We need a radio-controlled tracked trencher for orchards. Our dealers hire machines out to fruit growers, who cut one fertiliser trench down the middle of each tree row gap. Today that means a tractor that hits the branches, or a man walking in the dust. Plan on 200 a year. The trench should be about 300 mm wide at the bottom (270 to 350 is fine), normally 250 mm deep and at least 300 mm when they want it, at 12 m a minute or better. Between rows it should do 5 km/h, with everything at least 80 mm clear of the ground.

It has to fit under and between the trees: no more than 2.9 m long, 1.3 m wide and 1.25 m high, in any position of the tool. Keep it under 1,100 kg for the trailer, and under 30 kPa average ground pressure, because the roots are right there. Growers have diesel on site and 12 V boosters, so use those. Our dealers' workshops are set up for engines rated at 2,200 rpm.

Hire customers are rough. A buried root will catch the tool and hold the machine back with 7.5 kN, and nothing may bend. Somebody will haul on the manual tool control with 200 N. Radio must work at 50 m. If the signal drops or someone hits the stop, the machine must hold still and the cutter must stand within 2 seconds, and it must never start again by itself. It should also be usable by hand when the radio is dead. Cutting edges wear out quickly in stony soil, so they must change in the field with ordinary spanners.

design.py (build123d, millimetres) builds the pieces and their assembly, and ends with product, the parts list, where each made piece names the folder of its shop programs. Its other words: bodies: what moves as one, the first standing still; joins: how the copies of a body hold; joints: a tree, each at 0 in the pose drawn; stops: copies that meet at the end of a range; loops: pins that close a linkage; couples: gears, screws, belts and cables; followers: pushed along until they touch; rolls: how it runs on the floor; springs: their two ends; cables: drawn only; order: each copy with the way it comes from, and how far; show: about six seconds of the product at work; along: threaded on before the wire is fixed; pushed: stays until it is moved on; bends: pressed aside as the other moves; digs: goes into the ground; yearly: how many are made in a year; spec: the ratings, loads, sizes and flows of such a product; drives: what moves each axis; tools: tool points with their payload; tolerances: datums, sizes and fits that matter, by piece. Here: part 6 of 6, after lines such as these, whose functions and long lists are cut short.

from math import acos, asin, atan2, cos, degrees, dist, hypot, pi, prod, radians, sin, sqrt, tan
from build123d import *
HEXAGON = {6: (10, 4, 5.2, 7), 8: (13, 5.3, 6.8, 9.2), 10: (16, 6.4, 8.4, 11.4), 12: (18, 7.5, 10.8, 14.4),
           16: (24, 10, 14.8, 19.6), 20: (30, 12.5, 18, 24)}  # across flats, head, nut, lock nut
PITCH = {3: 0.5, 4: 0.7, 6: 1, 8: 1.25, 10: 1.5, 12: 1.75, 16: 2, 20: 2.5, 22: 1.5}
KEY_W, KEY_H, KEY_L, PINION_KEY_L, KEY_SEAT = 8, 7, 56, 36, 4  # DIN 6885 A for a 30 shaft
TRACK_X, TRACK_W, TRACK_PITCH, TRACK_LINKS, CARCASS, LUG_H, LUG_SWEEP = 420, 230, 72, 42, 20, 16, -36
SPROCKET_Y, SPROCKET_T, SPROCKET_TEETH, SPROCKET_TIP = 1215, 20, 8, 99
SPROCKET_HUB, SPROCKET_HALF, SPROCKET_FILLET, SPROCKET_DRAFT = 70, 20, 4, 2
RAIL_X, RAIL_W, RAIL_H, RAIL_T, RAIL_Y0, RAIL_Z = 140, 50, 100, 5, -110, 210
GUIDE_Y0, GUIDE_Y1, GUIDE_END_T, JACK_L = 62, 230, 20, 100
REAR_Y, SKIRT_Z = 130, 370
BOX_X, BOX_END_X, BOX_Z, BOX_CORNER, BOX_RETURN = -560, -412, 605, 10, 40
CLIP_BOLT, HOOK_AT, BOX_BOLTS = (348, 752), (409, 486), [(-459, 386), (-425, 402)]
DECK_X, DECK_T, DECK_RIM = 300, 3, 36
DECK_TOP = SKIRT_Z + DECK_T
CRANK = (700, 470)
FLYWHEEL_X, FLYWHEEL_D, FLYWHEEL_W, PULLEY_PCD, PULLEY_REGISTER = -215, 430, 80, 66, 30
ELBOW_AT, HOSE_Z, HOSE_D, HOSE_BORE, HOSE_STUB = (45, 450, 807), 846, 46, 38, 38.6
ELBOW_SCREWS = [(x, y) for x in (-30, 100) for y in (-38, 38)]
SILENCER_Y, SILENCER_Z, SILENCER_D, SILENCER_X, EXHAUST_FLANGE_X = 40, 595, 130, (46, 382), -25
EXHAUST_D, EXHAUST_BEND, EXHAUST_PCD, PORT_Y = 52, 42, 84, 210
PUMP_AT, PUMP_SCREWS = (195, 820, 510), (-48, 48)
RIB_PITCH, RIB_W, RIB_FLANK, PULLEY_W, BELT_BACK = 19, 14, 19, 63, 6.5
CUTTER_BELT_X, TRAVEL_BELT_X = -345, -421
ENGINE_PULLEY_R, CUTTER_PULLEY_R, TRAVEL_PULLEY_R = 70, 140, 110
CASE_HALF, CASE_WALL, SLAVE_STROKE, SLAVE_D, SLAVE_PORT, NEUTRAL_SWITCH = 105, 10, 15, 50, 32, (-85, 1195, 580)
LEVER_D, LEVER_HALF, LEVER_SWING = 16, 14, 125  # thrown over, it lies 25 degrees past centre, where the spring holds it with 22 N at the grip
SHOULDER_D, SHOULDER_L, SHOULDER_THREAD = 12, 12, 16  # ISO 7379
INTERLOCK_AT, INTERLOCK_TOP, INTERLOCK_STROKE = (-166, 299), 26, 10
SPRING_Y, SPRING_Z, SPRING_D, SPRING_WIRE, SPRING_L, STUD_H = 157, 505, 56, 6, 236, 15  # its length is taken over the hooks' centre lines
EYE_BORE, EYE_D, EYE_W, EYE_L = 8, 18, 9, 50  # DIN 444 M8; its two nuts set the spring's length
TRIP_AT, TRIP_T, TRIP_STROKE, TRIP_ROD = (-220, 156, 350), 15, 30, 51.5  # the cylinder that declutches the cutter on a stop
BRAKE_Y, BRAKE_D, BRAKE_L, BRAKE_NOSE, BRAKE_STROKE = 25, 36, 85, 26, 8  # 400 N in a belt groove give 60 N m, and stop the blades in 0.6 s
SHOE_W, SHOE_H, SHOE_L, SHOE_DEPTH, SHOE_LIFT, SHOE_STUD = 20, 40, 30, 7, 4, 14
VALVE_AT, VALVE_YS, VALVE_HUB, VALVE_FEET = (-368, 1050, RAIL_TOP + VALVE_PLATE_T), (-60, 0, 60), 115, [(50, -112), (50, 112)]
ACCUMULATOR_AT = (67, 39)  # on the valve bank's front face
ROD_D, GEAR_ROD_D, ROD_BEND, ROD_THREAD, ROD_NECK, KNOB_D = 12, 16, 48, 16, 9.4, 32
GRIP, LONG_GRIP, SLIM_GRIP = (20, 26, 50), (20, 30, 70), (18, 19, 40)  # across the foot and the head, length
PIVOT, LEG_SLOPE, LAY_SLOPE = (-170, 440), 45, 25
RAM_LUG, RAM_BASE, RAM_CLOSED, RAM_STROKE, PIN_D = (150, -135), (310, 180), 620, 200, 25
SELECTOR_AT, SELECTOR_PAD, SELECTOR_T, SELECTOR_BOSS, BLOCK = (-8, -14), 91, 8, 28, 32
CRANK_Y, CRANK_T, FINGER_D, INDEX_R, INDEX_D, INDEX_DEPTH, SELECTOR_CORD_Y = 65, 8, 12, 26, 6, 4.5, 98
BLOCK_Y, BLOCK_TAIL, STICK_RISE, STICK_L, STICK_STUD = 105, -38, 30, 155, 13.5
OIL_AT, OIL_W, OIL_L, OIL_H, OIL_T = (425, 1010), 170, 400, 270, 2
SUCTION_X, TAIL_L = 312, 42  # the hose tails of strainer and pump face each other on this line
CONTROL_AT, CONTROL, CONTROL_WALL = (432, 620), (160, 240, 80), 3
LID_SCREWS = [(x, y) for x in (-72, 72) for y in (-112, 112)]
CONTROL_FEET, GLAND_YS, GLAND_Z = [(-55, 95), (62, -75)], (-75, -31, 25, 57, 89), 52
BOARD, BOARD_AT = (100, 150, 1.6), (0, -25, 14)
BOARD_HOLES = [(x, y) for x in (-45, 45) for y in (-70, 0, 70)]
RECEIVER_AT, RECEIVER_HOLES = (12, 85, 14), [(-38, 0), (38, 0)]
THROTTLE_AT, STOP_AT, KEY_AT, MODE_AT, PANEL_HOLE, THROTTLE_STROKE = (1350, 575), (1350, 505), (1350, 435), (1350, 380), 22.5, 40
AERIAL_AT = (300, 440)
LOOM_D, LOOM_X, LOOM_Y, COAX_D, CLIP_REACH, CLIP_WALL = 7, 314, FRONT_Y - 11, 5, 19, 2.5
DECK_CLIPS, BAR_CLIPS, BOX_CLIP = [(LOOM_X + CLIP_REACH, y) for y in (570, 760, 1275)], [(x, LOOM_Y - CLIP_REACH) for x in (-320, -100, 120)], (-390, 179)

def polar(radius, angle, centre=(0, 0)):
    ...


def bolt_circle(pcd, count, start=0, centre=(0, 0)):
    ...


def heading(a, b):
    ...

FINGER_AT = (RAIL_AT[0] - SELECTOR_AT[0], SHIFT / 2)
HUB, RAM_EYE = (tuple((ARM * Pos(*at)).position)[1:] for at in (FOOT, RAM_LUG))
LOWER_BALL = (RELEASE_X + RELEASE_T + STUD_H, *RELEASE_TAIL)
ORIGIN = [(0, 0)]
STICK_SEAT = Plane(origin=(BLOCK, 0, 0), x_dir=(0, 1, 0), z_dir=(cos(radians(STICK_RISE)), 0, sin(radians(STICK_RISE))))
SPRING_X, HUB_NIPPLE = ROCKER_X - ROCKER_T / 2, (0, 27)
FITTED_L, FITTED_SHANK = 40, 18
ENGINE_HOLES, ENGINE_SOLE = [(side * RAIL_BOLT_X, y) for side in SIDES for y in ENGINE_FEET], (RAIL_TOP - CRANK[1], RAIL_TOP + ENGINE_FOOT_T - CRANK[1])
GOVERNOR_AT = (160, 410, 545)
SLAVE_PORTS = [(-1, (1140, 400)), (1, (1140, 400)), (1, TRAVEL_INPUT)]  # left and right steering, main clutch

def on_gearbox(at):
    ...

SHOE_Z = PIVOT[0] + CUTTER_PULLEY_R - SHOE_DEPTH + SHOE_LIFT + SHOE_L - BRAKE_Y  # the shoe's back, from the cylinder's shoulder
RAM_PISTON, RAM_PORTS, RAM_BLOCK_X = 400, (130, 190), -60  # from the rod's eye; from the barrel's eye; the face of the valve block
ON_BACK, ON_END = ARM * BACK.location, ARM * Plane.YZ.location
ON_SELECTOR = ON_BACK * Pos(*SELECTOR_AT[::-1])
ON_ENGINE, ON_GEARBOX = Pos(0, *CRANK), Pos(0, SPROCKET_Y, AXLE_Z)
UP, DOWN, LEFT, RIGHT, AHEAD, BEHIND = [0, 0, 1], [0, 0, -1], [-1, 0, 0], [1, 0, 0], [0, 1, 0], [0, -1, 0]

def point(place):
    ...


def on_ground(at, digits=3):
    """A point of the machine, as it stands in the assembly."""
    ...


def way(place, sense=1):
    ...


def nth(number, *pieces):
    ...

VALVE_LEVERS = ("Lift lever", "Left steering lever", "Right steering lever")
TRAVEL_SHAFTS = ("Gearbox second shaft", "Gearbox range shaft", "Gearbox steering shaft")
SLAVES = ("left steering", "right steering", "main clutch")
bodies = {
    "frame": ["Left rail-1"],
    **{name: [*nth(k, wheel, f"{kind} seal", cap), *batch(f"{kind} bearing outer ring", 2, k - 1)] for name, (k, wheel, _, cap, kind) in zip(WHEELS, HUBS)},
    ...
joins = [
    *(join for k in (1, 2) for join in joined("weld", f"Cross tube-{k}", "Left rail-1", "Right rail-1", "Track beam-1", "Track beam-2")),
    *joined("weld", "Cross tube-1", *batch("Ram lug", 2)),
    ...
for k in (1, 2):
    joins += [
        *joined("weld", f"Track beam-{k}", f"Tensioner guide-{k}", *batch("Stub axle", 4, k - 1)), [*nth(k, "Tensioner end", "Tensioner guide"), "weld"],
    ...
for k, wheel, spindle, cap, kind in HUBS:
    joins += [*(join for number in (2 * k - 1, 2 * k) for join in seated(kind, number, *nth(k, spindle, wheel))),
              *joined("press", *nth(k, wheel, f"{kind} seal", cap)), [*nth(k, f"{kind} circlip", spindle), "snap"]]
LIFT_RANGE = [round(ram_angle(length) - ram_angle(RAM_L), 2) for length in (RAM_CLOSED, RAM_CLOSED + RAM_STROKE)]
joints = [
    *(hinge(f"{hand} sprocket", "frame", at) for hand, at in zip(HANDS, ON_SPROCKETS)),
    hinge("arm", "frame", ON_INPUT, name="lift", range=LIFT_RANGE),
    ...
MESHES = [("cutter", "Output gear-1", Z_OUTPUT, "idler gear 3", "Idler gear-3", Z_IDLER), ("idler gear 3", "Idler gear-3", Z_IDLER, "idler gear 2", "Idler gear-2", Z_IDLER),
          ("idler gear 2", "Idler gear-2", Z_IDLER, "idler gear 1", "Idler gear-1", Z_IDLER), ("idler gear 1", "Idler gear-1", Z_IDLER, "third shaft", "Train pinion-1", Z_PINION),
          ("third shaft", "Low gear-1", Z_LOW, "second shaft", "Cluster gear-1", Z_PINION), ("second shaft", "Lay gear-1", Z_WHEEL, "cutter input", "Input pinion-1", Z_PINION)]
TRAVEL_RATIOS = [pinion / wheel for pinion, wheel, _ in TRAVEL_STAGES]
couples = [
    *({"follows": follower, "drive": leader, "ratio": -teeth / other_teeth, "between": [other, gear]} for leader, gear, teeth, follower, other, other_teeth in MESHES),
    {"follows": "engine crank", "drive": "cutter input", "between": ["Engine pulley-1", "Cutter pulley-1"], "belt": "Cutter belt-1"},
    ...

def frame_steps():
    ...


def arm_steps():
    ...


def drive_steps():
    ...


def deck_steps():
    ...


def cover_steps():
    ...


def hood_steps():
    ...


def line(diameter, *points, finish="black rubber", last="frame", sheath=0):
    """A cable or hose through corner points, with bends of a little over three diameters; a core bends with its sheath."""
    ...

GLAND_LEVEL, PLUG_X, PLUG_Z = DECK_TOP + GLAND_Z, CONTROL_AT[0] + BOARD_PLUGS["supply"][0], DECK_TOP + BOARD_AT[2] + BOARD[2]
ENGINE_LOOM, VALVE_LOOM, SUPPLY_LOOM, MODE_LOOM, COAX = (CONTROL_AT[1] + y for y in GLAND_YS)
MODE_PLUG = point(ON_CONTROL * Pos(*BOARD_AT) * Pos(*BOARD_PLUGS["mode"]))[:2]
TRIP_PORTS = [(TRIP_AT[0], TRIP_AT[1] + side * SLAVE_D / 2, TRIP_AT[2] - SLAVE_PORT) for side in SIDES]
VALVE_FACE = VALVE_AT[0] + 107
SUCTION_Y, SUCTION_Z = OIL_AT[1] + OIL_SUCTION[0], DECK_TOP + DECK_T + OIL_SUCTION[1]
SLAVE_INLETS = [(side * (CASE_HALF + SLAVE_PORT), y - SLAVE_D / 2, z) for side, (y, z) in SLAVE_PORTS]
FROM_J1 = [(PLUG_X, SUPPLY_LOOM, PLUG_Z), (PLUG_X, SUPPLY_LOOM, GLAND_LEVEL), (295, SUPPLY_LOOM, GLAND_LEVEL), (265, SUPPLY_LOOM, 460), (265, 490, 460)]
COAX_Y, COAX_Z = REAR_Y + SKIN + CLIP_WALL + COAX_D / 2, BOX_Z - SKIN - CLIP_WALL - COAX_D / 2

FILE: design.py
RAM_PORTS_AT = [polar(z, heading(RAM_BASE, RAM_EYE), RAM_BASE) for z in RAM_PORTS]


def clipped_run(side):
    """One of the two cables in the loom clips, or the thin one that lies on them: forward along the deck, over its rim, and to the left along the front bar."""
    x, y, lift = LOOM_X + side * LOOM_D / 2, LOOM_Y + side * LOOM_D / 2, LOOM_D + CLIP_WALL + (0 if side else 2 * LOOM_D / 3)
    start, end, over = 478 + side * 53, -475 + side * 5, SKIRT_Z + DECK_RIM + lift + 4.5
    return [(x, start, DECK_TOP + lift), (x, 1300, DECK_TOP + lift), (x, 1340, over), (x, y, over), (250, y, over), (200, y, SKIRT_Z + lift), (end, y, SKIRT_Z + lift)]


def to_switch(run, at):
    x, y, _ = run[-1]
    return [*run, (x, y, at[1]), (x, *at), (BOX_X + 40, *at)]


# Between the clips, cables and hoses are tied every 200 to the rails, the deck and each other; the ties are left out
cables = [
    line(11, (343, 395, 590), (305, 395, 590), (305, 395, 490), (230, 395, 490), (230, 395, 335), (-135, 395, 335), (-135, 430, 480), (-135, 430, 535), finish="red rubber"),  # starter
    line(11, (367, 220, 596), (367, 220, 640), (293, 220, 640), (293, 220, 440), (115, 250, 440)),  # earth strap
    line(LOOM_D, (343, 425, 590), (LOOM_X - LOOM_D / 2, 425, 590), *to_switch(clipped_run(-1), STOP_AT)),  # fused supply to the stop button
    line(LOOM_D, (BOX_X + 30, STOP_AT[0], STOP_AT[1] - 11), (BOX_X + 30, KEY_AT[0], KEY_AT[1] + 11)),  # stop button to key switch
    line(4, (BOX_X + 30, KEY_AT[0] + 11, KEY_AT[1]), (BOX_X + 30, 1404, KEY_AT[1]), (BOX_X + 30, 1404, 590), (-250, 1404, 590), (-75, 1404, 620),
         (-75, NEUTRAL_SWITCH[1], 620), (-75, NEUTRAL_SWITCH[1], NEUTRAL_SWITCH[2] + 12)),  # start contact to the neutral switch
    line(4, NEUTRAL_SWITCH, (-245, *NEUTRAL_SWITCH[1:]), (-245, NEUTRAL_SWITCH[1], 250), (-149, 1120, 250), (-149, 360, 250), (*INTERLOCK_AT, 250), (*INTERLOCK_AT, 271)),  # on to the interlock switch
    line(4, (INTERLOCK_AT[0] - 8.5, INTERLOCK_AT[1], 280), (-197, INTERLOCK_AT[1], 280), (-197, 492, 280), (-197, 492, 330), (-160, 492, 400), (-160, 492, 580), (-160, 475, 580)),  # on to the starter relay
    line(7, (BOX_X + 80, *THROTTLE_AT), (318, *THROTTLE_AT), (318, 1150, 640), (318, 760, 640), (240, 620, 620), (*GOVERNOR_AT[:2], 620), GOVERNOR_AT, sheath=20),  # throttle cable
    line(LOOM_D, *FROM_J1, (LOOM_X + LOOM_D / 2, 490, 460), *to_switch(clipped_run(1), KEY_AT)),  # J1 from the key switch
    line(3, *FROM_J1, (280, 450, 590), (300, 330, 590), (367, 280, 590), (367, 229, 590), sheath=LOOM_D),  # its second core, to the minus post
    line(8, (PLUG_X, VALVE_LOOM, PLUG_Z), (PLUG_X, VALVE_LOOM, GLAND_LEVEL), (244, VALVE_LOOM, GLAND_LEVEL), (244, VALVE_LOOM, 325), (244, 1088, 325), (-225, 1088, 325),
         (-225, 1098, 490), *((VALVE_AT[0] + 42, VALVE_AT[1], z) for z in (490, VALVE_AT[2] + 115))),  # J2 to the valve bank
    line(7, (PLUG_X, ENGINE_LOOM, PLUG_Z), (PLUG_X, ENGINE_LOOM, GLAND_LEVEL), (235, ENGINE_LOOM, GLAND_LEVEL), (235, 450, 470), (190, 450, 470)),  # J3 to the engine
    line(7, (190, 430, 452), (215, 430, 452), (215, 490, 322), (215, 1066, 322), (215, 1066, 550), (80, 1066, 550)),  # coolant switch to the fan
    line(COAX_D, (BOX_X + 16, *AERIAL_AT), (-500, *AERIAL_AT), *((x, BOX_CLIP[1] - CLIP_REACH, COAX_Z) for x in (-500, -270)),
         *((x, COAX_Y, CLIP_BOLT[1] - CLIP_REACH) for x in (-270, 385)),
         (385, 500, 700), (312, COAX - 40, 520), (305, COAX, 480), (305, COAX, GLAND_LEVEL), (375, COAX, GLAND_LEVEL), (395, COAX, 402), (412, COAX, 402)),  # antenna lead
    line(4, (465, 685, 407), (465, 655, 407), (465, 655, PLUG_Z)),  # receiver to J4
    line(24, (SUCTION_X, SUCTION_Y - TAIL_L, SUCTION_Z), (SUCTION_X, 1010, SUCTION_Z), (SUCTION_X, 965, PUMP_AT[2]), (SUCTION_X, PUMP_AT[1] + TAIL_L, PUMP_AT[2])),  # suction: its bends follow the engine's slide
    line(16, (255, PUMP_AT[1], PUMP_AT[2] + 33), (255, PUMP_AT[1], 605), (315, 920, 605), (315, 1078, 590), (130, 1078, 400), (-160, 1070, 385), (VALVE_FACE, 1070, 385)),  # pressure
    line(16, (VALVE_FACE, 1112, 345), (-120, 1112, 345), (0, 1095, 345), (240, 1095, 345), (240, 1095, 705), (OIL_AT[0] - 32, 1095, 705)),  # return
    *(line(12, (VALVE_FACE, y, 340), (x, y, 340), (x, y, z), (x, 340, z), (x, *port), (RAM_BLOCK_X, *port), last="ram barrel")
      for x, y, z, port in zip((-108, -124), (1050, 1034), (235, 255), RAM_PORTS_AT)),  # lower, raise
    line(8, (VALVE_FACE, 1085, 400), (SLAVE_INLETS[0][0], 1085, 400), SLAVE_INLETS[0]),  # left steering
    line(8, (VALVE_FACE, 1052, 368), (SLAVE_INLETS[1][0], 1052, 368), (SLAVE_INLETS[1][0], 1098, 400), SLAVE_INLETS[1]),  # right steering
    line(8, (VALVE_FACE, 1036, 368), (270, 1036, 368), (270, 1205, 440), (SLAVE_INLETS[2][0], 1205, 440), SLAVE_INLETS[2]),  # main clutch
    line(8, (VALVE_FACE, 1136, 345), (-215, 1136, 345), (-215, 1215, 345), (-215, 1215, 234), (-215, 1100, 234), (-152, 1000, 234), (-152, 340, 234),
         (TRIP_AT[0], 250, 234), (TRIP_AT[0], 215, TRIP_PORTS[1][2]), TRIP_PORTS[1]),  # cutter trip
    line(8, TRIP_PORTS[0], (TRIP_AT[0], 100, TRIP_PORTS[0][2]), *((x, BRAKE_Y + SLAVE_PORT, PIVOT[1]) for x in (-235, CUTTER_BELT_X + BRAKE_D / 2))),  # on to the cutter brake
    line(4.5, (*MODE_PLUG, PLUG_Z), (*MODE_PLUG, GLAND_LEVEL), (385, MODE_LOOM, GLAND_LEVEL), (LOOM_X - 3, MODE_LOOM, GLAND_LEVEL), (LOOM_X, 725, clipped_run(0)[0][2]), *clipped_run(0)[1:-1],
         (-380, *clipped_run(0)[-1][1:]), (-410, 1387, 390), (-490, 1387, MODE_AT[1]), (-490, *MODE_AT), (BOX_X + 40, *MODE_AT)),  # J5 to the mode switch
]


# ---------------------------------------------------------------- pieces

def made(material, finish, *names):
    return {name: {"folder": name.lower().replace(" ", "_"), "material": material, "finish": finish} for name in names}


def bought(what, *names, **more):
    return {name: {"bought": what, **more} for name in names}

def threads(size, points, start, end, plane=Plane.XY, male=False, pitch=None):
    return [{"male": male, "d": size, "pitch": pitch or PITCH[size], "from": point(plane.location * Pos(*at, start)), "to": point(plane.location * Pos(*at, end))} for at in points]


def stub(size, depth, pitch=None):
    return threads(size, ORIGIN, 0, -depth, male=True, pitch=pitch)


def bearing(name, what):
    return bought(what, f"{name} bearing inner ring", f"{name} bearing outer ring", finish="steel")


def taper_knob(name, sizes):
    return bought(f"taper knob {sizes[1]} x {sizes[2]}, M{ROD_D}", name, material="bakelite", finish="black plastic", threads=threads(ROD_D, ORIGIN, -ROD_THREAD, 2))


PAINT, HOOD_PAINT, CHASSIS, ZINC = "#707070 paint", "#808080 paint", "#303030 paint", "zinc steel"
S235, S355, DC01 = "mild steel S235", "structural steel S355", "steel DC01"
DIESEL = "single-cylinder diesel engine 26 kW 2200 rpm 110 N m, with governor, water pump, pump drive, 12 V starter and relay, alternator, fuel solenoid, oil pressure and coolant switches"
TRANSAXLE = "crawler travel gearbox, 3+1 gears and 2 ranges, 8.6:1 to 81:1, with main clutch, steering clutches, brakes and neutral switch"
VALVES = ("hydraulic valve bank 16 MPa, open centre, 12 V 24 W solenoids, spring-returned hand levers, relief valve set to 14 MPa, "
          "accumulator charging valve 4 to 5.5 MPa that unloads the pump, seat valves for the clutch lines, which vent when dead")
RAM = "double-acting hydraulic cylinder, bore 50, rod 28, stroke 200, 140 bar, with counterbalance valve, two-way flow regulator and lock cock on the barrel"
SLAVE = "screw-in hydraulic cylinder, spring applied 1500 N, released by 40 bar or by its screw, bore 32, stroke 15"
TRIP = "screw-in hydraulic cylinder, spring applied 1500 N, released by 40 bar or by its screw, bore 32, stroke 30"
BRAKE = "screw-in hydraulic cylinder, spring applied 400 N, released by 40 bar or by its screw, bore 20, stroke 8"
COUPLING = "ball-type constant-velocity joint, flanged, 750 N m"
COOLER = "radiator with raised filler neck, pressure cap, overflow bottle and electric fan 12 V 160 W with 20 A fuse"
THROTTLE = "twist-lock hand throttle with push-pull cable, M22 panel mount, stroke 40"
INTERLOCK = "sealed plunger switch M12, normally open, 12 V 10 A, stroke 10"
# Every screw, stud and lever in a tapped hole is set with anaerobic thread lock, which also seals the holes that open into the gear oil.
# The trunnions are bedded on flange sealant. Gear head, leg and cutter heads share about 3 l of SAE 90, up to the level plug with the leg at 45 degrees.
pieces = {
    **made(S235, CHASSIS, "Left rail", "Right rail", "Cross tube", "Track beam", "Tensioner guide", "Tensioner slider", "Rear bar", "Front bar", "Valve plate", "Deck",
           "Battery frame", "Battery strap", "Oil tank floor", "Oil tank boss", "Post gusset", "Belt keeper", "Rocker pad", "Trip bracket", "Brake post", "Mudguard stay"),
    **made(S355, CHASSIS, "Tensioner end", "Roller post", "Roller axle", "Ram lug", "Pivot bracket", "Lever post", "Rocker post", "Rocker pin", "Jockey rocker", "Rocker hub", "Jockey axle",
           "Release arm", "Head housing", "Blade disc", "Idler axle"),
    **made(DC01, CHASSIS, "Oil tank shell", "Oil tank end"),
    **made("phenolic laminate", "brown plastic", "Brake shoe"),
    **made("cast iron", CHASSIS, "Road wheel", "Idler wheel"),
    **made("alloy steel 42CrMo4", CHASSIS, "Sprocket", "Stub axle"),
    **made("cast iron", PAINT, "Gear head"),
    **made(S355, PAINT, "Pivot sleeve", "Left head cover", "Right head cover", "Leg flange", "Leg plate", "Right leg plate", "Leg wrap", "Leg pad", "Selector cover"),
    **made("ductile iron", PAINT, "End cap"),
    **made("wear steel 450 HB", PAINT, "Leg share", "Share holder"),
    **made("steel C45", PAINT, "Left trunnion", "Right trunnion"),
    **made("alloy steel 42CrMo4", "steel", "Input shaft", "Second shaft", "Third shaft", "Output shaft", "Pin", "Idler pin"),
    **made("case-hardening steel 16MnCr5", "steel", "Input pinion", "Lay gear", "Low gear", "Train pinion", "Cluster gear", "Cluster ring gear", "Idler gear", "Output gear"),
    **made("steel C45", "steel", "Thrust spacer", "Short spacer", "Long spacer", "Idler spacer", "Seal sleeve", "Shift fork", "Fork sleeve", "Fork rail"),
    **made(S355, "steel", "Selector shaft", "Selector crank", "Wheel spacer", "Idler wheel spacer", "Roller spacer"),
    **made(DC01, ZINC, "Bracket shim", "Depth pointer"),
    **made("phosphor bronze", "bronze", "Pivot bush", "Selector bush"),
    **made("card", "dark grey", "Cover gasket", "Leg gasket", "Selector gasket", "End cap gasket"),
    **made("alloy steel 42CrMo4", CHASSIS, "Left hand blade", "Right hand blade"),
    **made(S235, HOOD_PAINT, "Hood plate", "Hood roof", "Hood beam", "Hood foot", "Hood wing", "Wing lug", "Trailing brace", "Guard stay"),
    **made(S355, HOOD_PAINT, "Trailing plate", "Trailing cheek", "Trailing keel"),
    **made("wear steel 450 HB", HOOD_PAINT, "Foot strip"),
    **made(DC01, HOOD_PAINT, "Belt guard", "Belt guard side", "Pulley cover"),
    **made(DC01, PAINT, "Bonnet", "Left rear panel", "Middle rear panel", "Right rear panel", "Front panel", "Service door", "Belt door", "Side box", "Side box rear", "Side box front",
           "Side box floor", "Mudguard"),
    **made(S235, ZINC, "Clutch lever head", "Clutch lever rod", "Jockey roller"),
    **made("alloy steel 42CrMo4", ZINC, "Selector lever", *VALVE_LEVERS, "Upright lever", "Main clutch rod", "Gear lever"),
    **made(S235, CHASSIS, "Selector block"),
    **made("spring steel", "blackened steel", "Jockey spring"),
    **made("FR4", "green", "Driver board"),

    **bought("ISO4017 M6x12", "Skirt screw", "Nose screw", "Guard screw", "Control box screw", "Pointer screw", "Pulley cover screw"), **bought("ISO4017 M6x20", "Post screw"),
    **bought("ISO4017 M8x16", "Clip bolt", "Stay screw"),
    **bought("ISO4017 M8x20", "Deck screw", "Loom bolt", "Selector screw", "Valve screw", "Pump screw", "Tank bolt", "Mudguard screw"),
    **bought("ISO4017 M8x25", "Elbow screw"), **bought("ISO4017 M8x35", "Head cover screw", "Leg side screw"), **bought("ISO4017 M8x30", "Strap bolt", "Radiator screw"),
    **bought("ISO4017 M10x20", "Silencer screw"), **bought("ISO4017 M10x35", "Coupling screw"),
    **bought("ISO4017 M10x25", "Pulley screw", "Exhaust screw", "End cap screw", "Wing bolt"),
    **bought("ISO4017 M12x30", "Slider screw", "Hood screw"), **bought("ISO4017 M12x40", "Share bolt"),
    **bought("ISO4017 M12x35", "Front bar bolt", "Gearbox bolt", "Flywheel screw", "Leg screw", "Blade bolt"),
    **bought("fitted bolt DIN 609 M12 x 40, shank 13 k6", "Bracket bolt", finish=ZINC, threads=threads(12, ORIGIN, -FITTED_SHANK, -FITTED_L, male=True)),
    **bought("ISO4762 M16x35", "Engine bolt"), **bought(f"ISO4017 M16x{JACK_L}", "Tensioner screw"), **bought("ISO4017 M12x80", "Roller bolt"),
    **bought("T-slot nut DIN 508 M12 x 14", "Slot nut", finish="blackened steel", threads=threads(12, ORIGIN, 8, -8)),
    **bought("ISO4762 M3x8", "Board screw"), **bought("ISO4762 M4x12", "Lid screw"), **bought("ISO4762 M8x25", "Trunnion screw"),
    **bought("ISO7380 M6x12", "Door screw", "Ledge screw", "Floor screw"), **bought("ISO7380 M8x20", "Foot strip screw"),
    **bought("ISO7040 M8", "Foot strip nut", "Deck nut", "Clip nut", "Loom nut", "Radiator nut"), **bought("ISO7040 M10", "Wing nut", "Antenna nut"),
    **bought("ISO7040 M12", "Front bar nut", "Gearbox nut", "Bracket nut", "Blade nut", "Share nut"), **bought("ISO7040 M20", "Sprocket nut"),
    **bought("ISO4032 M16", "Tensioner lock nut"), **bought("ISO4032 M12", "Interlock nut"), **bought("ISO4032 M8", "Eye bolt nut"),
    **bought("weld nut DIN 929 M8", "Mudguard nut", material=S235, finish=CHASSIS, threads=threads(8, ORIGIN, 0, HEXAGON[8][2])),
    **bought("thin nut ISO 8675 M22 x 1.5", "Brake nut", finish=ZINC, threads=threads(22, ORIGIN, 0, 11)),
    **bought(f"eye bolt DIN 444 LB M8 x {EYE_L}", "Eye bolt", finish=ZINC, threads=threads(8, ORIGIN, 12, EYE_L, male=True)),
    **bought("screw-in hook M6", "Panel hook", finish=ZINC, threads=stub(6, 8)),
    **bought("CLINCH M6", "Door clinch nut", "Post clinch nut", "Ledge clinch nut", "Guard clinch nut", "Skirt clinch nut", "Nose clinch nut",
             "Floor clinch nut", "Pulley cover clinch nut", "Hook clinch nut"),
    **bought("ISO7089 M10", "Wing washer"), **bought("ISO7089 M12", "Slider washer", "Bracket washer"), **bought("ISO7089 M16", "Engine washer"),
    **bought("washer DIN 6340 21 x 50 x 6", "Sprocket washer", finish=ZINC), **bought("shaft end washer 10.5 x 45 x 5", "Pulley washer", finish=ZINC),
    **bought("ISO2338 8x24", "Dowel"), **bought("ISO2338 10x20", "Lever stop pin"), **bought("ISO2338 12x16", "Crank pin"), **bought("ISO2338 5x32", "Cross pin"),
    **bought("ISO2338 12x24", "Release pin"), **bought("shim washer 12 x 24 x 1.5", "Lever shim", finish=ZINC),
    **bought("diamond locating pin 8 m6 x 24, head 7.93, hardened", "Diamond dowel", finish="steel"),
    **bought("ORING 12.5x2", "Selector O-ring"), **bought("ORING 21.5x2", "Pin O-ring"), **bought("ORING 126x2", "Head O-ring"),
    **bought("self-adhesive rubber pad 60 x 40 x 5, 40 Shore A", "Battery pad", material="rubber EPDM", finish="black rubber"),
    **bought(f"parallel key DIN 6885 A 8 x 7 x {KEY_L}", "Key", finish="steel"), **bought(f"parallel key DIN 6885 A 8 x 7 x {PINION_KEY_L}", "Pinion key", finish="steel"),
    **bought("circlip DIN 471 25 x 1.2", "Wheel circlip", "Rocker circlip", "Jockey circlip", "Pin circlip", material="spring steel", finish="blackened steel", flexible=True),
    **bought("circlip DIN 471 40 x 1.75", "Second shaft circlip", "Output circlip", "Idler wheel circlip", material="spring steel", finish="blackened steel", flexible=True),
    **bought("circlip DIN 471 75 x 2.5", "Head circlip", material="spring steel", finish="blackened steel", flexible=True),
    **bought("circlip DIN 472 62 x 2", "Nose circlip", material="spring steel", finish="blackened steel", flexible=True),
    **bearing("Wheel", "BEARING 6205"), **bearing("Jockey", "BEARING 6205"), **bearing("Shaft", "ball bearing 6206-2RS"), **bearing("Output", "ball bearing 6011"),
    **bearing("Idler", "cylindrical roller bearing NUP2207 C3"), **bearing("Third shaft", "cylindrical roller bearing NJ206"), **bearing("Head", "double-row angular contact ball bearing 3215"),
    **bearing("Idler wheel", "ball bearing 6208-2RS"),
    **bought("double-lip shaft seal 32 x 52 x 7", "Wheel seal", material="rubber NBR", finish="black rubber"),
    **bought("double-lip shaft seal 50 x 80 x 8", "Idler wheel seal", material="rubber NBR", finish="black rubber"),
    **bought("double-lip shaft seal 40 x 62 x 7", "Input seal", material="rubber NBR", finish="black rubber"),
    **bought("cassette shaft seal with labyrinth 95 x 120 x 12", "Head seal", material="rubber NBR", finish="black rubber"),
    **bought("end cover seal 52 x 8, rubber over a steel cup", "Hub cap", material="rubber NBR", finish="black rubber"),
    **bought("end cover seal 80 x 8, rubber over a steel cup", "Idler hub cap", material="rubber NBR", finish="black rubber"),
    **bought("shoulder screw ISO 7379 12 x 12, M10", "Shoulder screw", finish="blackened steel", threads=stub(10, SHOULDER_THREAD)),
    **bought("ball joint link DIN 71802, M8", "Clutch link", finish=ZINC),
    **bought("ball joint link DIN 71802, M8", "Ball stud", finish=ZINC, threads=threads(8, ORIGIN, -STUD_H, -STUD_H - 9, male=True)),
    **bought("spring index plunger M12 with pull ring", "Index plunger body", finish=ZINC, threads=stub(12, BLOCK + 4.5)),
    **bought("spring index plunger M12 with pull ring", "Index plunger pin", finish=ZINC),
    **bought("ball knob 32, M12", "Ball knob", material="bakelite", finish="black plastic", threads=threads(ROD_D, ORIGIN, 2 - ROD_THREAD, 4)),
    **taper_knob("Lever grip", GRIP), **taper_knob("Long lever grip", LONG_GRIP), **taper_knob("Slim lever grip", SLIM_GRIP),
    **bought("push-on grip for 16 rod", "Hand grip", material="rubber EPDM", finish="black rubber"),
    **bought("grease nipple DIN 71412 M6", "Grease nipple", finish=ZINC, threads=stub(6, 6)),
    **bought("filler plug with breather M16", "Filler plug", finish=ZINC, threads=stub(16, 8, 1.5)),
    **bought("magnetic oil plug M10 with sealing ring", "Drain plug", "Level plug", finish=ZINC, threads=stub(10, 8)),

    **bought("rubber track belt 230 x 72 x 42, steel core links and cords", "Track", material="rubber NR", finish="black rubber", grams=42000),
    **bought(DIESEL, "Engine", material="cast iron", finish="#262626 paint", grams=143000, threads=[
        *threads(16, ENGINE_HOLES, *ENGINE_SOLE),
        *threads(10, bolt_circle(EXHAUST_PCD, 2, 0, (EXHAUST_FLANGE_X - EXHAUST_BEND, SILENCER_Z - CRANK[1])), CRANK[0] - PORT_Y, CRANK[0] - PORT_Y - 20, Plane.XZ),
        *threads(8, [(PUMP_AT[1] - CRANK[0], PUMP_AT[2] - CRANK[1] + z) for z in PUMP_SCREWS], PUMP_AT[0], PUMP_AT[0] - 16, Plane.YZ)]),
    **bought(DIESEL, "Engine tank", finish="#909090 paint", grams=20000, threads=threads(8, ELBOW_SCREWS, 0, -17, Plane(ON_ENGINE.inverse() * Pos(*ELBOW_AT)))),
    **bought(DIESEL, "Flywheel", material="cast iron", finish="#262626 paint", grams=47000, threads=threads(12, bolt_circle(PULLEY_PCD, 3), FLYWHEEL_W, FLYWHEEL_W - 26)),
    **bought(COOLER, "Radiator", material="aluminium", finish="black paint", grams=9000), **bought(COOLER, "Overflow cap", finish="black paint", grams=90),
    **bought(COOLER, "Filler neck", material="aluminium", finish="aluminium"), **bought(COOLER, "Radiator cap", finish=ZINC, grams=90),
    **bought("thermostat housing with 38 outlet and bleed screw", "Coolant elbow", material="aluminium", finish="#484848 paint", grams=700),
    **bought("formed coolant hose, bore 38", "Coolant hose", material="rubber EPDM", finish="black rubber"),
    **bought("coolant elbow hose 90 degrees, bore 38, legs cut to length", "Bottom hose", material="rubber EPDM", finish="black rubber"),
    **bought("worm drive hose clip 32-50", "Hose clamp", material="stainless steel 304", finish="stainless steel"),
    **bought("exhaust elbow for the engine", "Exhaust elbow", material="cast iron", finish="#222222 paint", threads=threads(10, bolt_circle(EXHAUST_PCD, 3, 60), 0, -10, Plane.YZ)),
    **bought("silencer 130 x 336 with tail pipe", "Silencer", material="stainless steel 304", finish="#333333 paint"),
    **bought("silencer 130 x 336 with tail pipe", "Tail pipe", material="stainless steel 304", finish="stainless steel"),
    **bought("V-belt pulley SPB 140, 6 grooves, flange mounted", "Engine pulley", material="cast iron", finish="blackened steel"),
    **bought("V-belt pulley SPB 280, 3 grooves, bore 30", "Cutter pulley", material="ductile iron", finish="blackened steel"),
    **bought("V-belt pulley SPB 220, 3 grooves, bore 30", "Travel pulley", material="cast iron", finish="blackened steel"),
    **bought("banded V-belt 3 x SPB 2460, aramid cord, for clutching with a back idler", "Cutter belt", material="rubber CR", finish="black rubber"),
    **bought("banded V-belt 3 x SPB 1765, aramid cord", "Travel belt", material="rubber CR", finish="black rubber"),
    **bought(TRANSAXLE, "Travel gearbox", material="cast iron", finish="#404040 paint",
             threads=[thread for side, at in SLAVE_PORTS for thread in threads(22, [on_gearbox(at)], side * CASE_HALF, side * (CASE_HALF - CASE_WALL), Plane.YZ)]),
    **bought(TRANSAXLE, "Gearbox axle", finish="steel", threads=threads(20, ORIGIN, SPROCKET_HALF, SPROCKET_HALF + 30, male=True)),
    **bought(TRANSAXLE, "Gearbox input", finish="steel", threads=threads(10, ORIGIN, PULLEY_W / 2 - 1, PULLEY_W / 2 - 27)),
    **bought(TRANSAXLE, "Range spindle", "Clutch spindle", finish=ZINC, threads=threads(ROD_D, ORIGIN, 20, 2)),
    **bought(TRANSAXLE, "Shift turret", finish=ZINC), **bought(TRANSAXLE, "Shift rocker", finish=ZINC, threads=threads(GEAR_ROD_D, ORIGIN, -24, 0, Plane.YZ)),
    **bought(TRANSAXLE, *TRAVEL_SHAFTS, "Gearbox steering pinion", finish="steel"),
    **bought(SLAVE, "Clutch cylinder", finish=ZINC, grams=1500, threads=stub(22, 16)), **bought(SLAVE, "Clutch piston", finish="chrome", grams=180),
    **bought(TRIP, "Trip cylinder", finish=ZINC, grams=1800, threads=stub(22, 16)), **bought(TRIP, "Trip piston", finish="chrome", grams=210),
    **bought(BRAKE, "Brake cylinder", finish=ZINC, grams=600, threads=stub(22, BRAKE_NOSE)),
    **bought(BRAKE, "Brake piston", finish="chrome", grams=110, threads=threads(8, ORIGIN, SHOE_Z, SHOE_Z - SHOE_STUD, male=True)),
    **bought(RAM, "Lift cylinder", finish=CHASSIS, grams=6600), **bought(RAM, "Lift rod", finish="chrome", grams=2600),
    **bought(COUPLING, "Coupling race", finish="steel"), **bought(COUPLING, "Coupling shell", finish="blackened steel"),
    **bought(VALVES, "Valve bank", material="cast iron", finish="black paint", grams=12000, threads=threads(16, [ACCUMULATOR_AT], -100, -84, Plane.XZ, pitch=1.5)),
    **bought("diaphragm accumulator 0.16 l, 160 bar, nitrogen at 35 bar, M16 x 1.5", "Accumulator", finish="black paint", grams=900, threads=stub(16, 12, 1.5)),
    **bought(VALVES, "Valve rocker", finish=ZINC, threads=threads(ROD_D, ORIGIN, 35, 17)),
    **bought("hydraulic gear pump 4 cm3, 16 MPa, with suction elbow", "Oil pump", material="aluminium", finish="aluminium", grams=2200),
    **bought("filler breather M22", "Oil breather", finish="black plastic", grams=90, threads=stub(22, 12)),
    **bought("return filter M22, 25 l/min", "Return filter", finish="aluminium", grams=600, threads=stub(22, 12)),
    **bought("suction strainer M22 with banjo hose tail", "Suction strainer", finish=ZINC, threads=stub(22, 12)),
    **bought("lead-acid starter battery 12 V 80 Ah", "Battery", material="PP", finish="black plastic", grams=20000),
    **bought("clamp-on battery isolator switch 12 V 250 A, with 15 A fuse for the controls", "Isolator switch", finish="red plastic", grams=250),
    **bought("enclosure IP65 240 x 160 x 84, with brass inserts and vent", "Control box", material="ABS", finish="light grey plastic", threads=[
        *threads(4, LID_SCREWS, CONTROL[2], CONTROL[2] - 12), *threads(6, CONTROL_FEET, 0, 11),
        *threads(3, BOARD_HOLES, 0, -9, Plane(Pos(*BOARD_AT))), *threads(3, RECEIVER_HOLES, 0, -9, Plane(Pos(*RECEIVER_AT))),
        *threads(16, [(y, GLAND_Z) for y in GLAND_YS], -CONTROL[0] / 2, CONTROL_WALL - CONTROL[0] / 2, Plane.YZ, pitch=1.5)]),
    **bought("enclosure IP65 240 x 160 x 84, with brass inserts and vent", "Control box lid", material="ABS", finish="light grey plastic"),
    **bought("GLAND M16", "Cable gland"), **bought("lined P-clip DIN 3016, 5", "Cable clip", finish=ZINC), **bought("lined P-clip DIN 3016, 14", "Loom clip", finish=ZINC),
    **bought("radio remote receiver 433 MHz 12 V 1 W, 7 fail-safe relay outputs, latching stop, range 100 m", "Radio receiver", material="ABS", finish="black plastic", grams=80),
    **bought("433 MHz whip antenna, M10 mount", "Antenna", finish="blackened steel", threads=threads(10, ORIGIN, 0, 16, Plane.YZ, True)),
    **bought("emergency stop button 22 mm, normally closed, 12 V 16 A", "Emergency stop button", finish="red plastic", grams=70, threads=stub(22, 20)),
    **bought("key switch 22 mm, off-run-start, 12 V 30 A", "Key switch", finish="chrome", grams=90, threads=stub(22, 20)),
    **bought("selector switch 22 mm, radio-hand, one changeover contact, 12 V 5 A", "Mode switch", finish="black plastic", grams=60, threads=stub(22, 20)),
    **bought("panel nut M22 x 1.5", "Panel nut", finish=ZINC, threads=threads(22, ORIGIN, 0, 5)),
    **bought(THROTTLE, "Throttle body", finish=ZINC, threads=stub(22, 20)), **bought(THROTTLE, "Throttle knob", finish="black plastic", grams=50),
    **bought(INTERLOCK, "Interlock switch", finish=ZINC, grams=50, threads=threads(12, ORIGIN, 0, RAIL_T + 14, male=True)), **bought(INTERLOCK, "Interlock plunger", finish="steel"),
}
pieces["Selector block"]["threads"] = threads(10, ORIGIN, 0, -STICK_STUD - 3, STICK_SEAT)
pieces["Selector lever"]["threads"] = threads(10, ORIGIN, -3, -STICK_STUD, male=True)


def trenching(turns):
    """The cutter's angle after so many turns, and how far the tracks have crept meanwhile."""
    sprocket = turns * prod(mesh[2] / mesh[5] for mesh in MESHES) * CUTTER_PULLEY_R / TRAVEL_PULLEY_R * prod(TRAVEL_RATIOS)
    return {"cutter": 360 * turns, "roll": round(sprocket * SPROCKET_TEETH * TRACK_PITCH)}


product = {
    "name": "Tracked orchard trenching field robot",
    "yearly": 200,
    "pieces": pieces,
    "bodies": bodies,
    "joins": joins,
    "joints": joints,
    "couples": couples,
    "followers": [{"joint": "cluster", "between": ["Cluster ring gear-1", "Shift fork-1"], "pushed": True},
                  {"joint": "rocker", "between": ["Rocker pad-1", "Release pin-1", "Trip piston-1"], "toward": -1},
                  {"joint": "interlock", "between": ["Interlock plunger-1", "Release arm-1"], "toward": -1}],
    "bends": [["Cutter belt-1", "Jockey roller-1"]],
    "loops": [{"between": ["ram", "arm"], "at": on_ground((0, *RAM_EYE)), "axis": RIGHT},
              {"between": ["clutch link", "release arm"], "at": on_ground(LOWER_BALL), "axis": RIGHT, "type": "ball"},
              {"between": ["fork", "selector"], "at": on_ground(point(ON_SELECTOR * Pos(*FINGER_AT[::-1], CRANK_Y - 5))), "axis": way(ON_BACK), "type": "slot", "along": way(ON_END)}],
    "stops": [*({"joint": "lift", "at": end, "between": ["Lift rod-1", "Lift cylinder-1"]} for end in LIFT_RANGE),
              *({"joint": "cutter clutch", "at": end, "between": ["Lever stop pin-1", "Lever post-1"]} for end in (0, LEVER_SWING)),
              {"joint": "cutter brake", "at": SHOE_LIFT, "between": ["Brake shoe-1", "Cutter pulley-1"]}],
    "springs": [{"copy": "Jockey spring-1", "from": ["frame", on_ground((SPRING_X, SPRING_Y, SPRING_Z))], "to": ["rocker", on_ground((SPRING_X, SPRING_Y + SPRING_L, SPRING_Z))]}],
    "rolls": {"along": AHEAD, "wheels": []},
    # The one engine turns the cutter and, through the travel gearbox, both sprockets.
    # Without current or oil the cylinders' springs open the main clutch and brake both tracks; letting one steering cylinder go turns the robot that way.
    # The trip cylinder then lifts the jockey (710 N), which parts the cutter from the flywheel, and the brake on the same line stops the blades.
    "drives": [*({"joint": name, "by": nth(k, "Clutch cylinder", "Clutch piston"), "rated": 1500, "peak": 1900, "speed": 60} for k, name in enumerate(SLAVES, 1)),
               {"joint": "cutter trip", "by": ["Trip cylinder-1", "Trip piston-1"], "rated": 1500, "peak": 1900, "speed": 60},
               {"joint": "cutter brake", "by": ["Brake cylinder-1", "Brake piston-1"], "rated": 400, "peak": 500, "speed": 60},
               {"joint": "lift", "by": ["Lift cylinder-1", "Lift rod-1"], "rated": 3000, "peak": 3600, "speed": 14, "brake": True},  # the counterbalance valve is its brake
               {"joint": "cutter", "by": ["Engine-1", "Flywheel-1"], "rated": 450, "peak": 600, "speed": 2088}],  # 110 N m x 6.32 x 0.88
    "tools": [{"on": "Output shaft-1", "at": on_ground((0, *HUB)), "payload_kg": 40}],  # soil carried on the blades and the hood
    "digs": [*bodies["arm"], *bodies["left head"], *bodies["right head"]],
    # 12 V, 250 A: battery (80 Ah, charged by the engine's alternator), isolator, starter; the earth strap returns from the engine.
    # 12 V, 15 A fuse: isolator, stop button, key switch, driver board J1. The stop button drops the starter, the fuel solenoid and every valve: tracks and cutter declutch and brake, the arm holds.
    # Start, 1 A: key switch, the gearbox's neutral switch, the interlock switch (shut with the cutter clutch out), starter relay; back through the engine.
    # Driver board J2, valve loom: raise or lower, left, right, clutch and cutter solenoids, 2 A each; the last four are on to trench.
    # Driver board J3, engine loom: fuel solenoid (1 A, holds the engine running) in series with the oil pressure and coolant switches.
    # A core from the starter relay's coil starts a timer on the board, which bridges the oil pressure switch while the engine cranks and for about 8 s after.
    # Driver board J4: the radio receiver, whose outputs fall when the signal is lost. Fan, 13 A: from the alternator through its fuse and the engine's thermostat switch.
    # Driver board J5, 0.1 A: the mode switch feeds the receiver, or in its place holds fuel and main clutch on. Each track then runs while its lever is held, and the cutter clutch lever starts and stops the cutter.
    # In hand mode the cutter valve latches on only when the engine is cranked, with the cutter clutch out: turning the mode switch or releasing the stop button never starts the cutter.
    "cables": cables,
    "tolerances": {"together": [["Pivot bracket", f"{hand} rail"] for hand in ("Left", "Right")]},  # reamed as one for the fitted bolts
    "order": [*frame_steps(), *arm_steps(), *drive_steps(), *deck_steps(), *cover_steps(), *hood_steps()],
    "show": [{"move": {"lift": 35, "cutter clutch": LEVER_SWING, "cutter trip": TRIP_STROKE, "cutter brake": SHOE_LIFT, **dict.fromkeys(SLAVES, SLAVE_STROKE)}, "seconds": 1.2},
             {"move": {"throttle": THROTTLE_STROKE, "left steering": 0, "cutter trip": 0, "cutter brake": 0}, "seconds": 0.5},
             {"move": dict.fromkeys(("cutter clutch", *SLAVES), 0), "seconds": 0.6},
             {"move": trenching(1), "seconds": 0.8},
             {"move": {"lift": 0, **trenching(4)}, "seconds": 1.4, "steady": True},
             {"move": trenching(10), "seconds": 2.6, "steady": True}],
    "spec": {"grams": 950000,
             "size": [None, 2490, None], "volts": 12, "use": "vehicle, outdoor", "rpm": 2200,
             "loads": [{"on": "Foot strip-1", "newtons": 7500, "way": BEHIND}, {"joint": "cutter clutch", "newtons": 200}]},  # a root that stalls the tracks at their grip; a hand
}
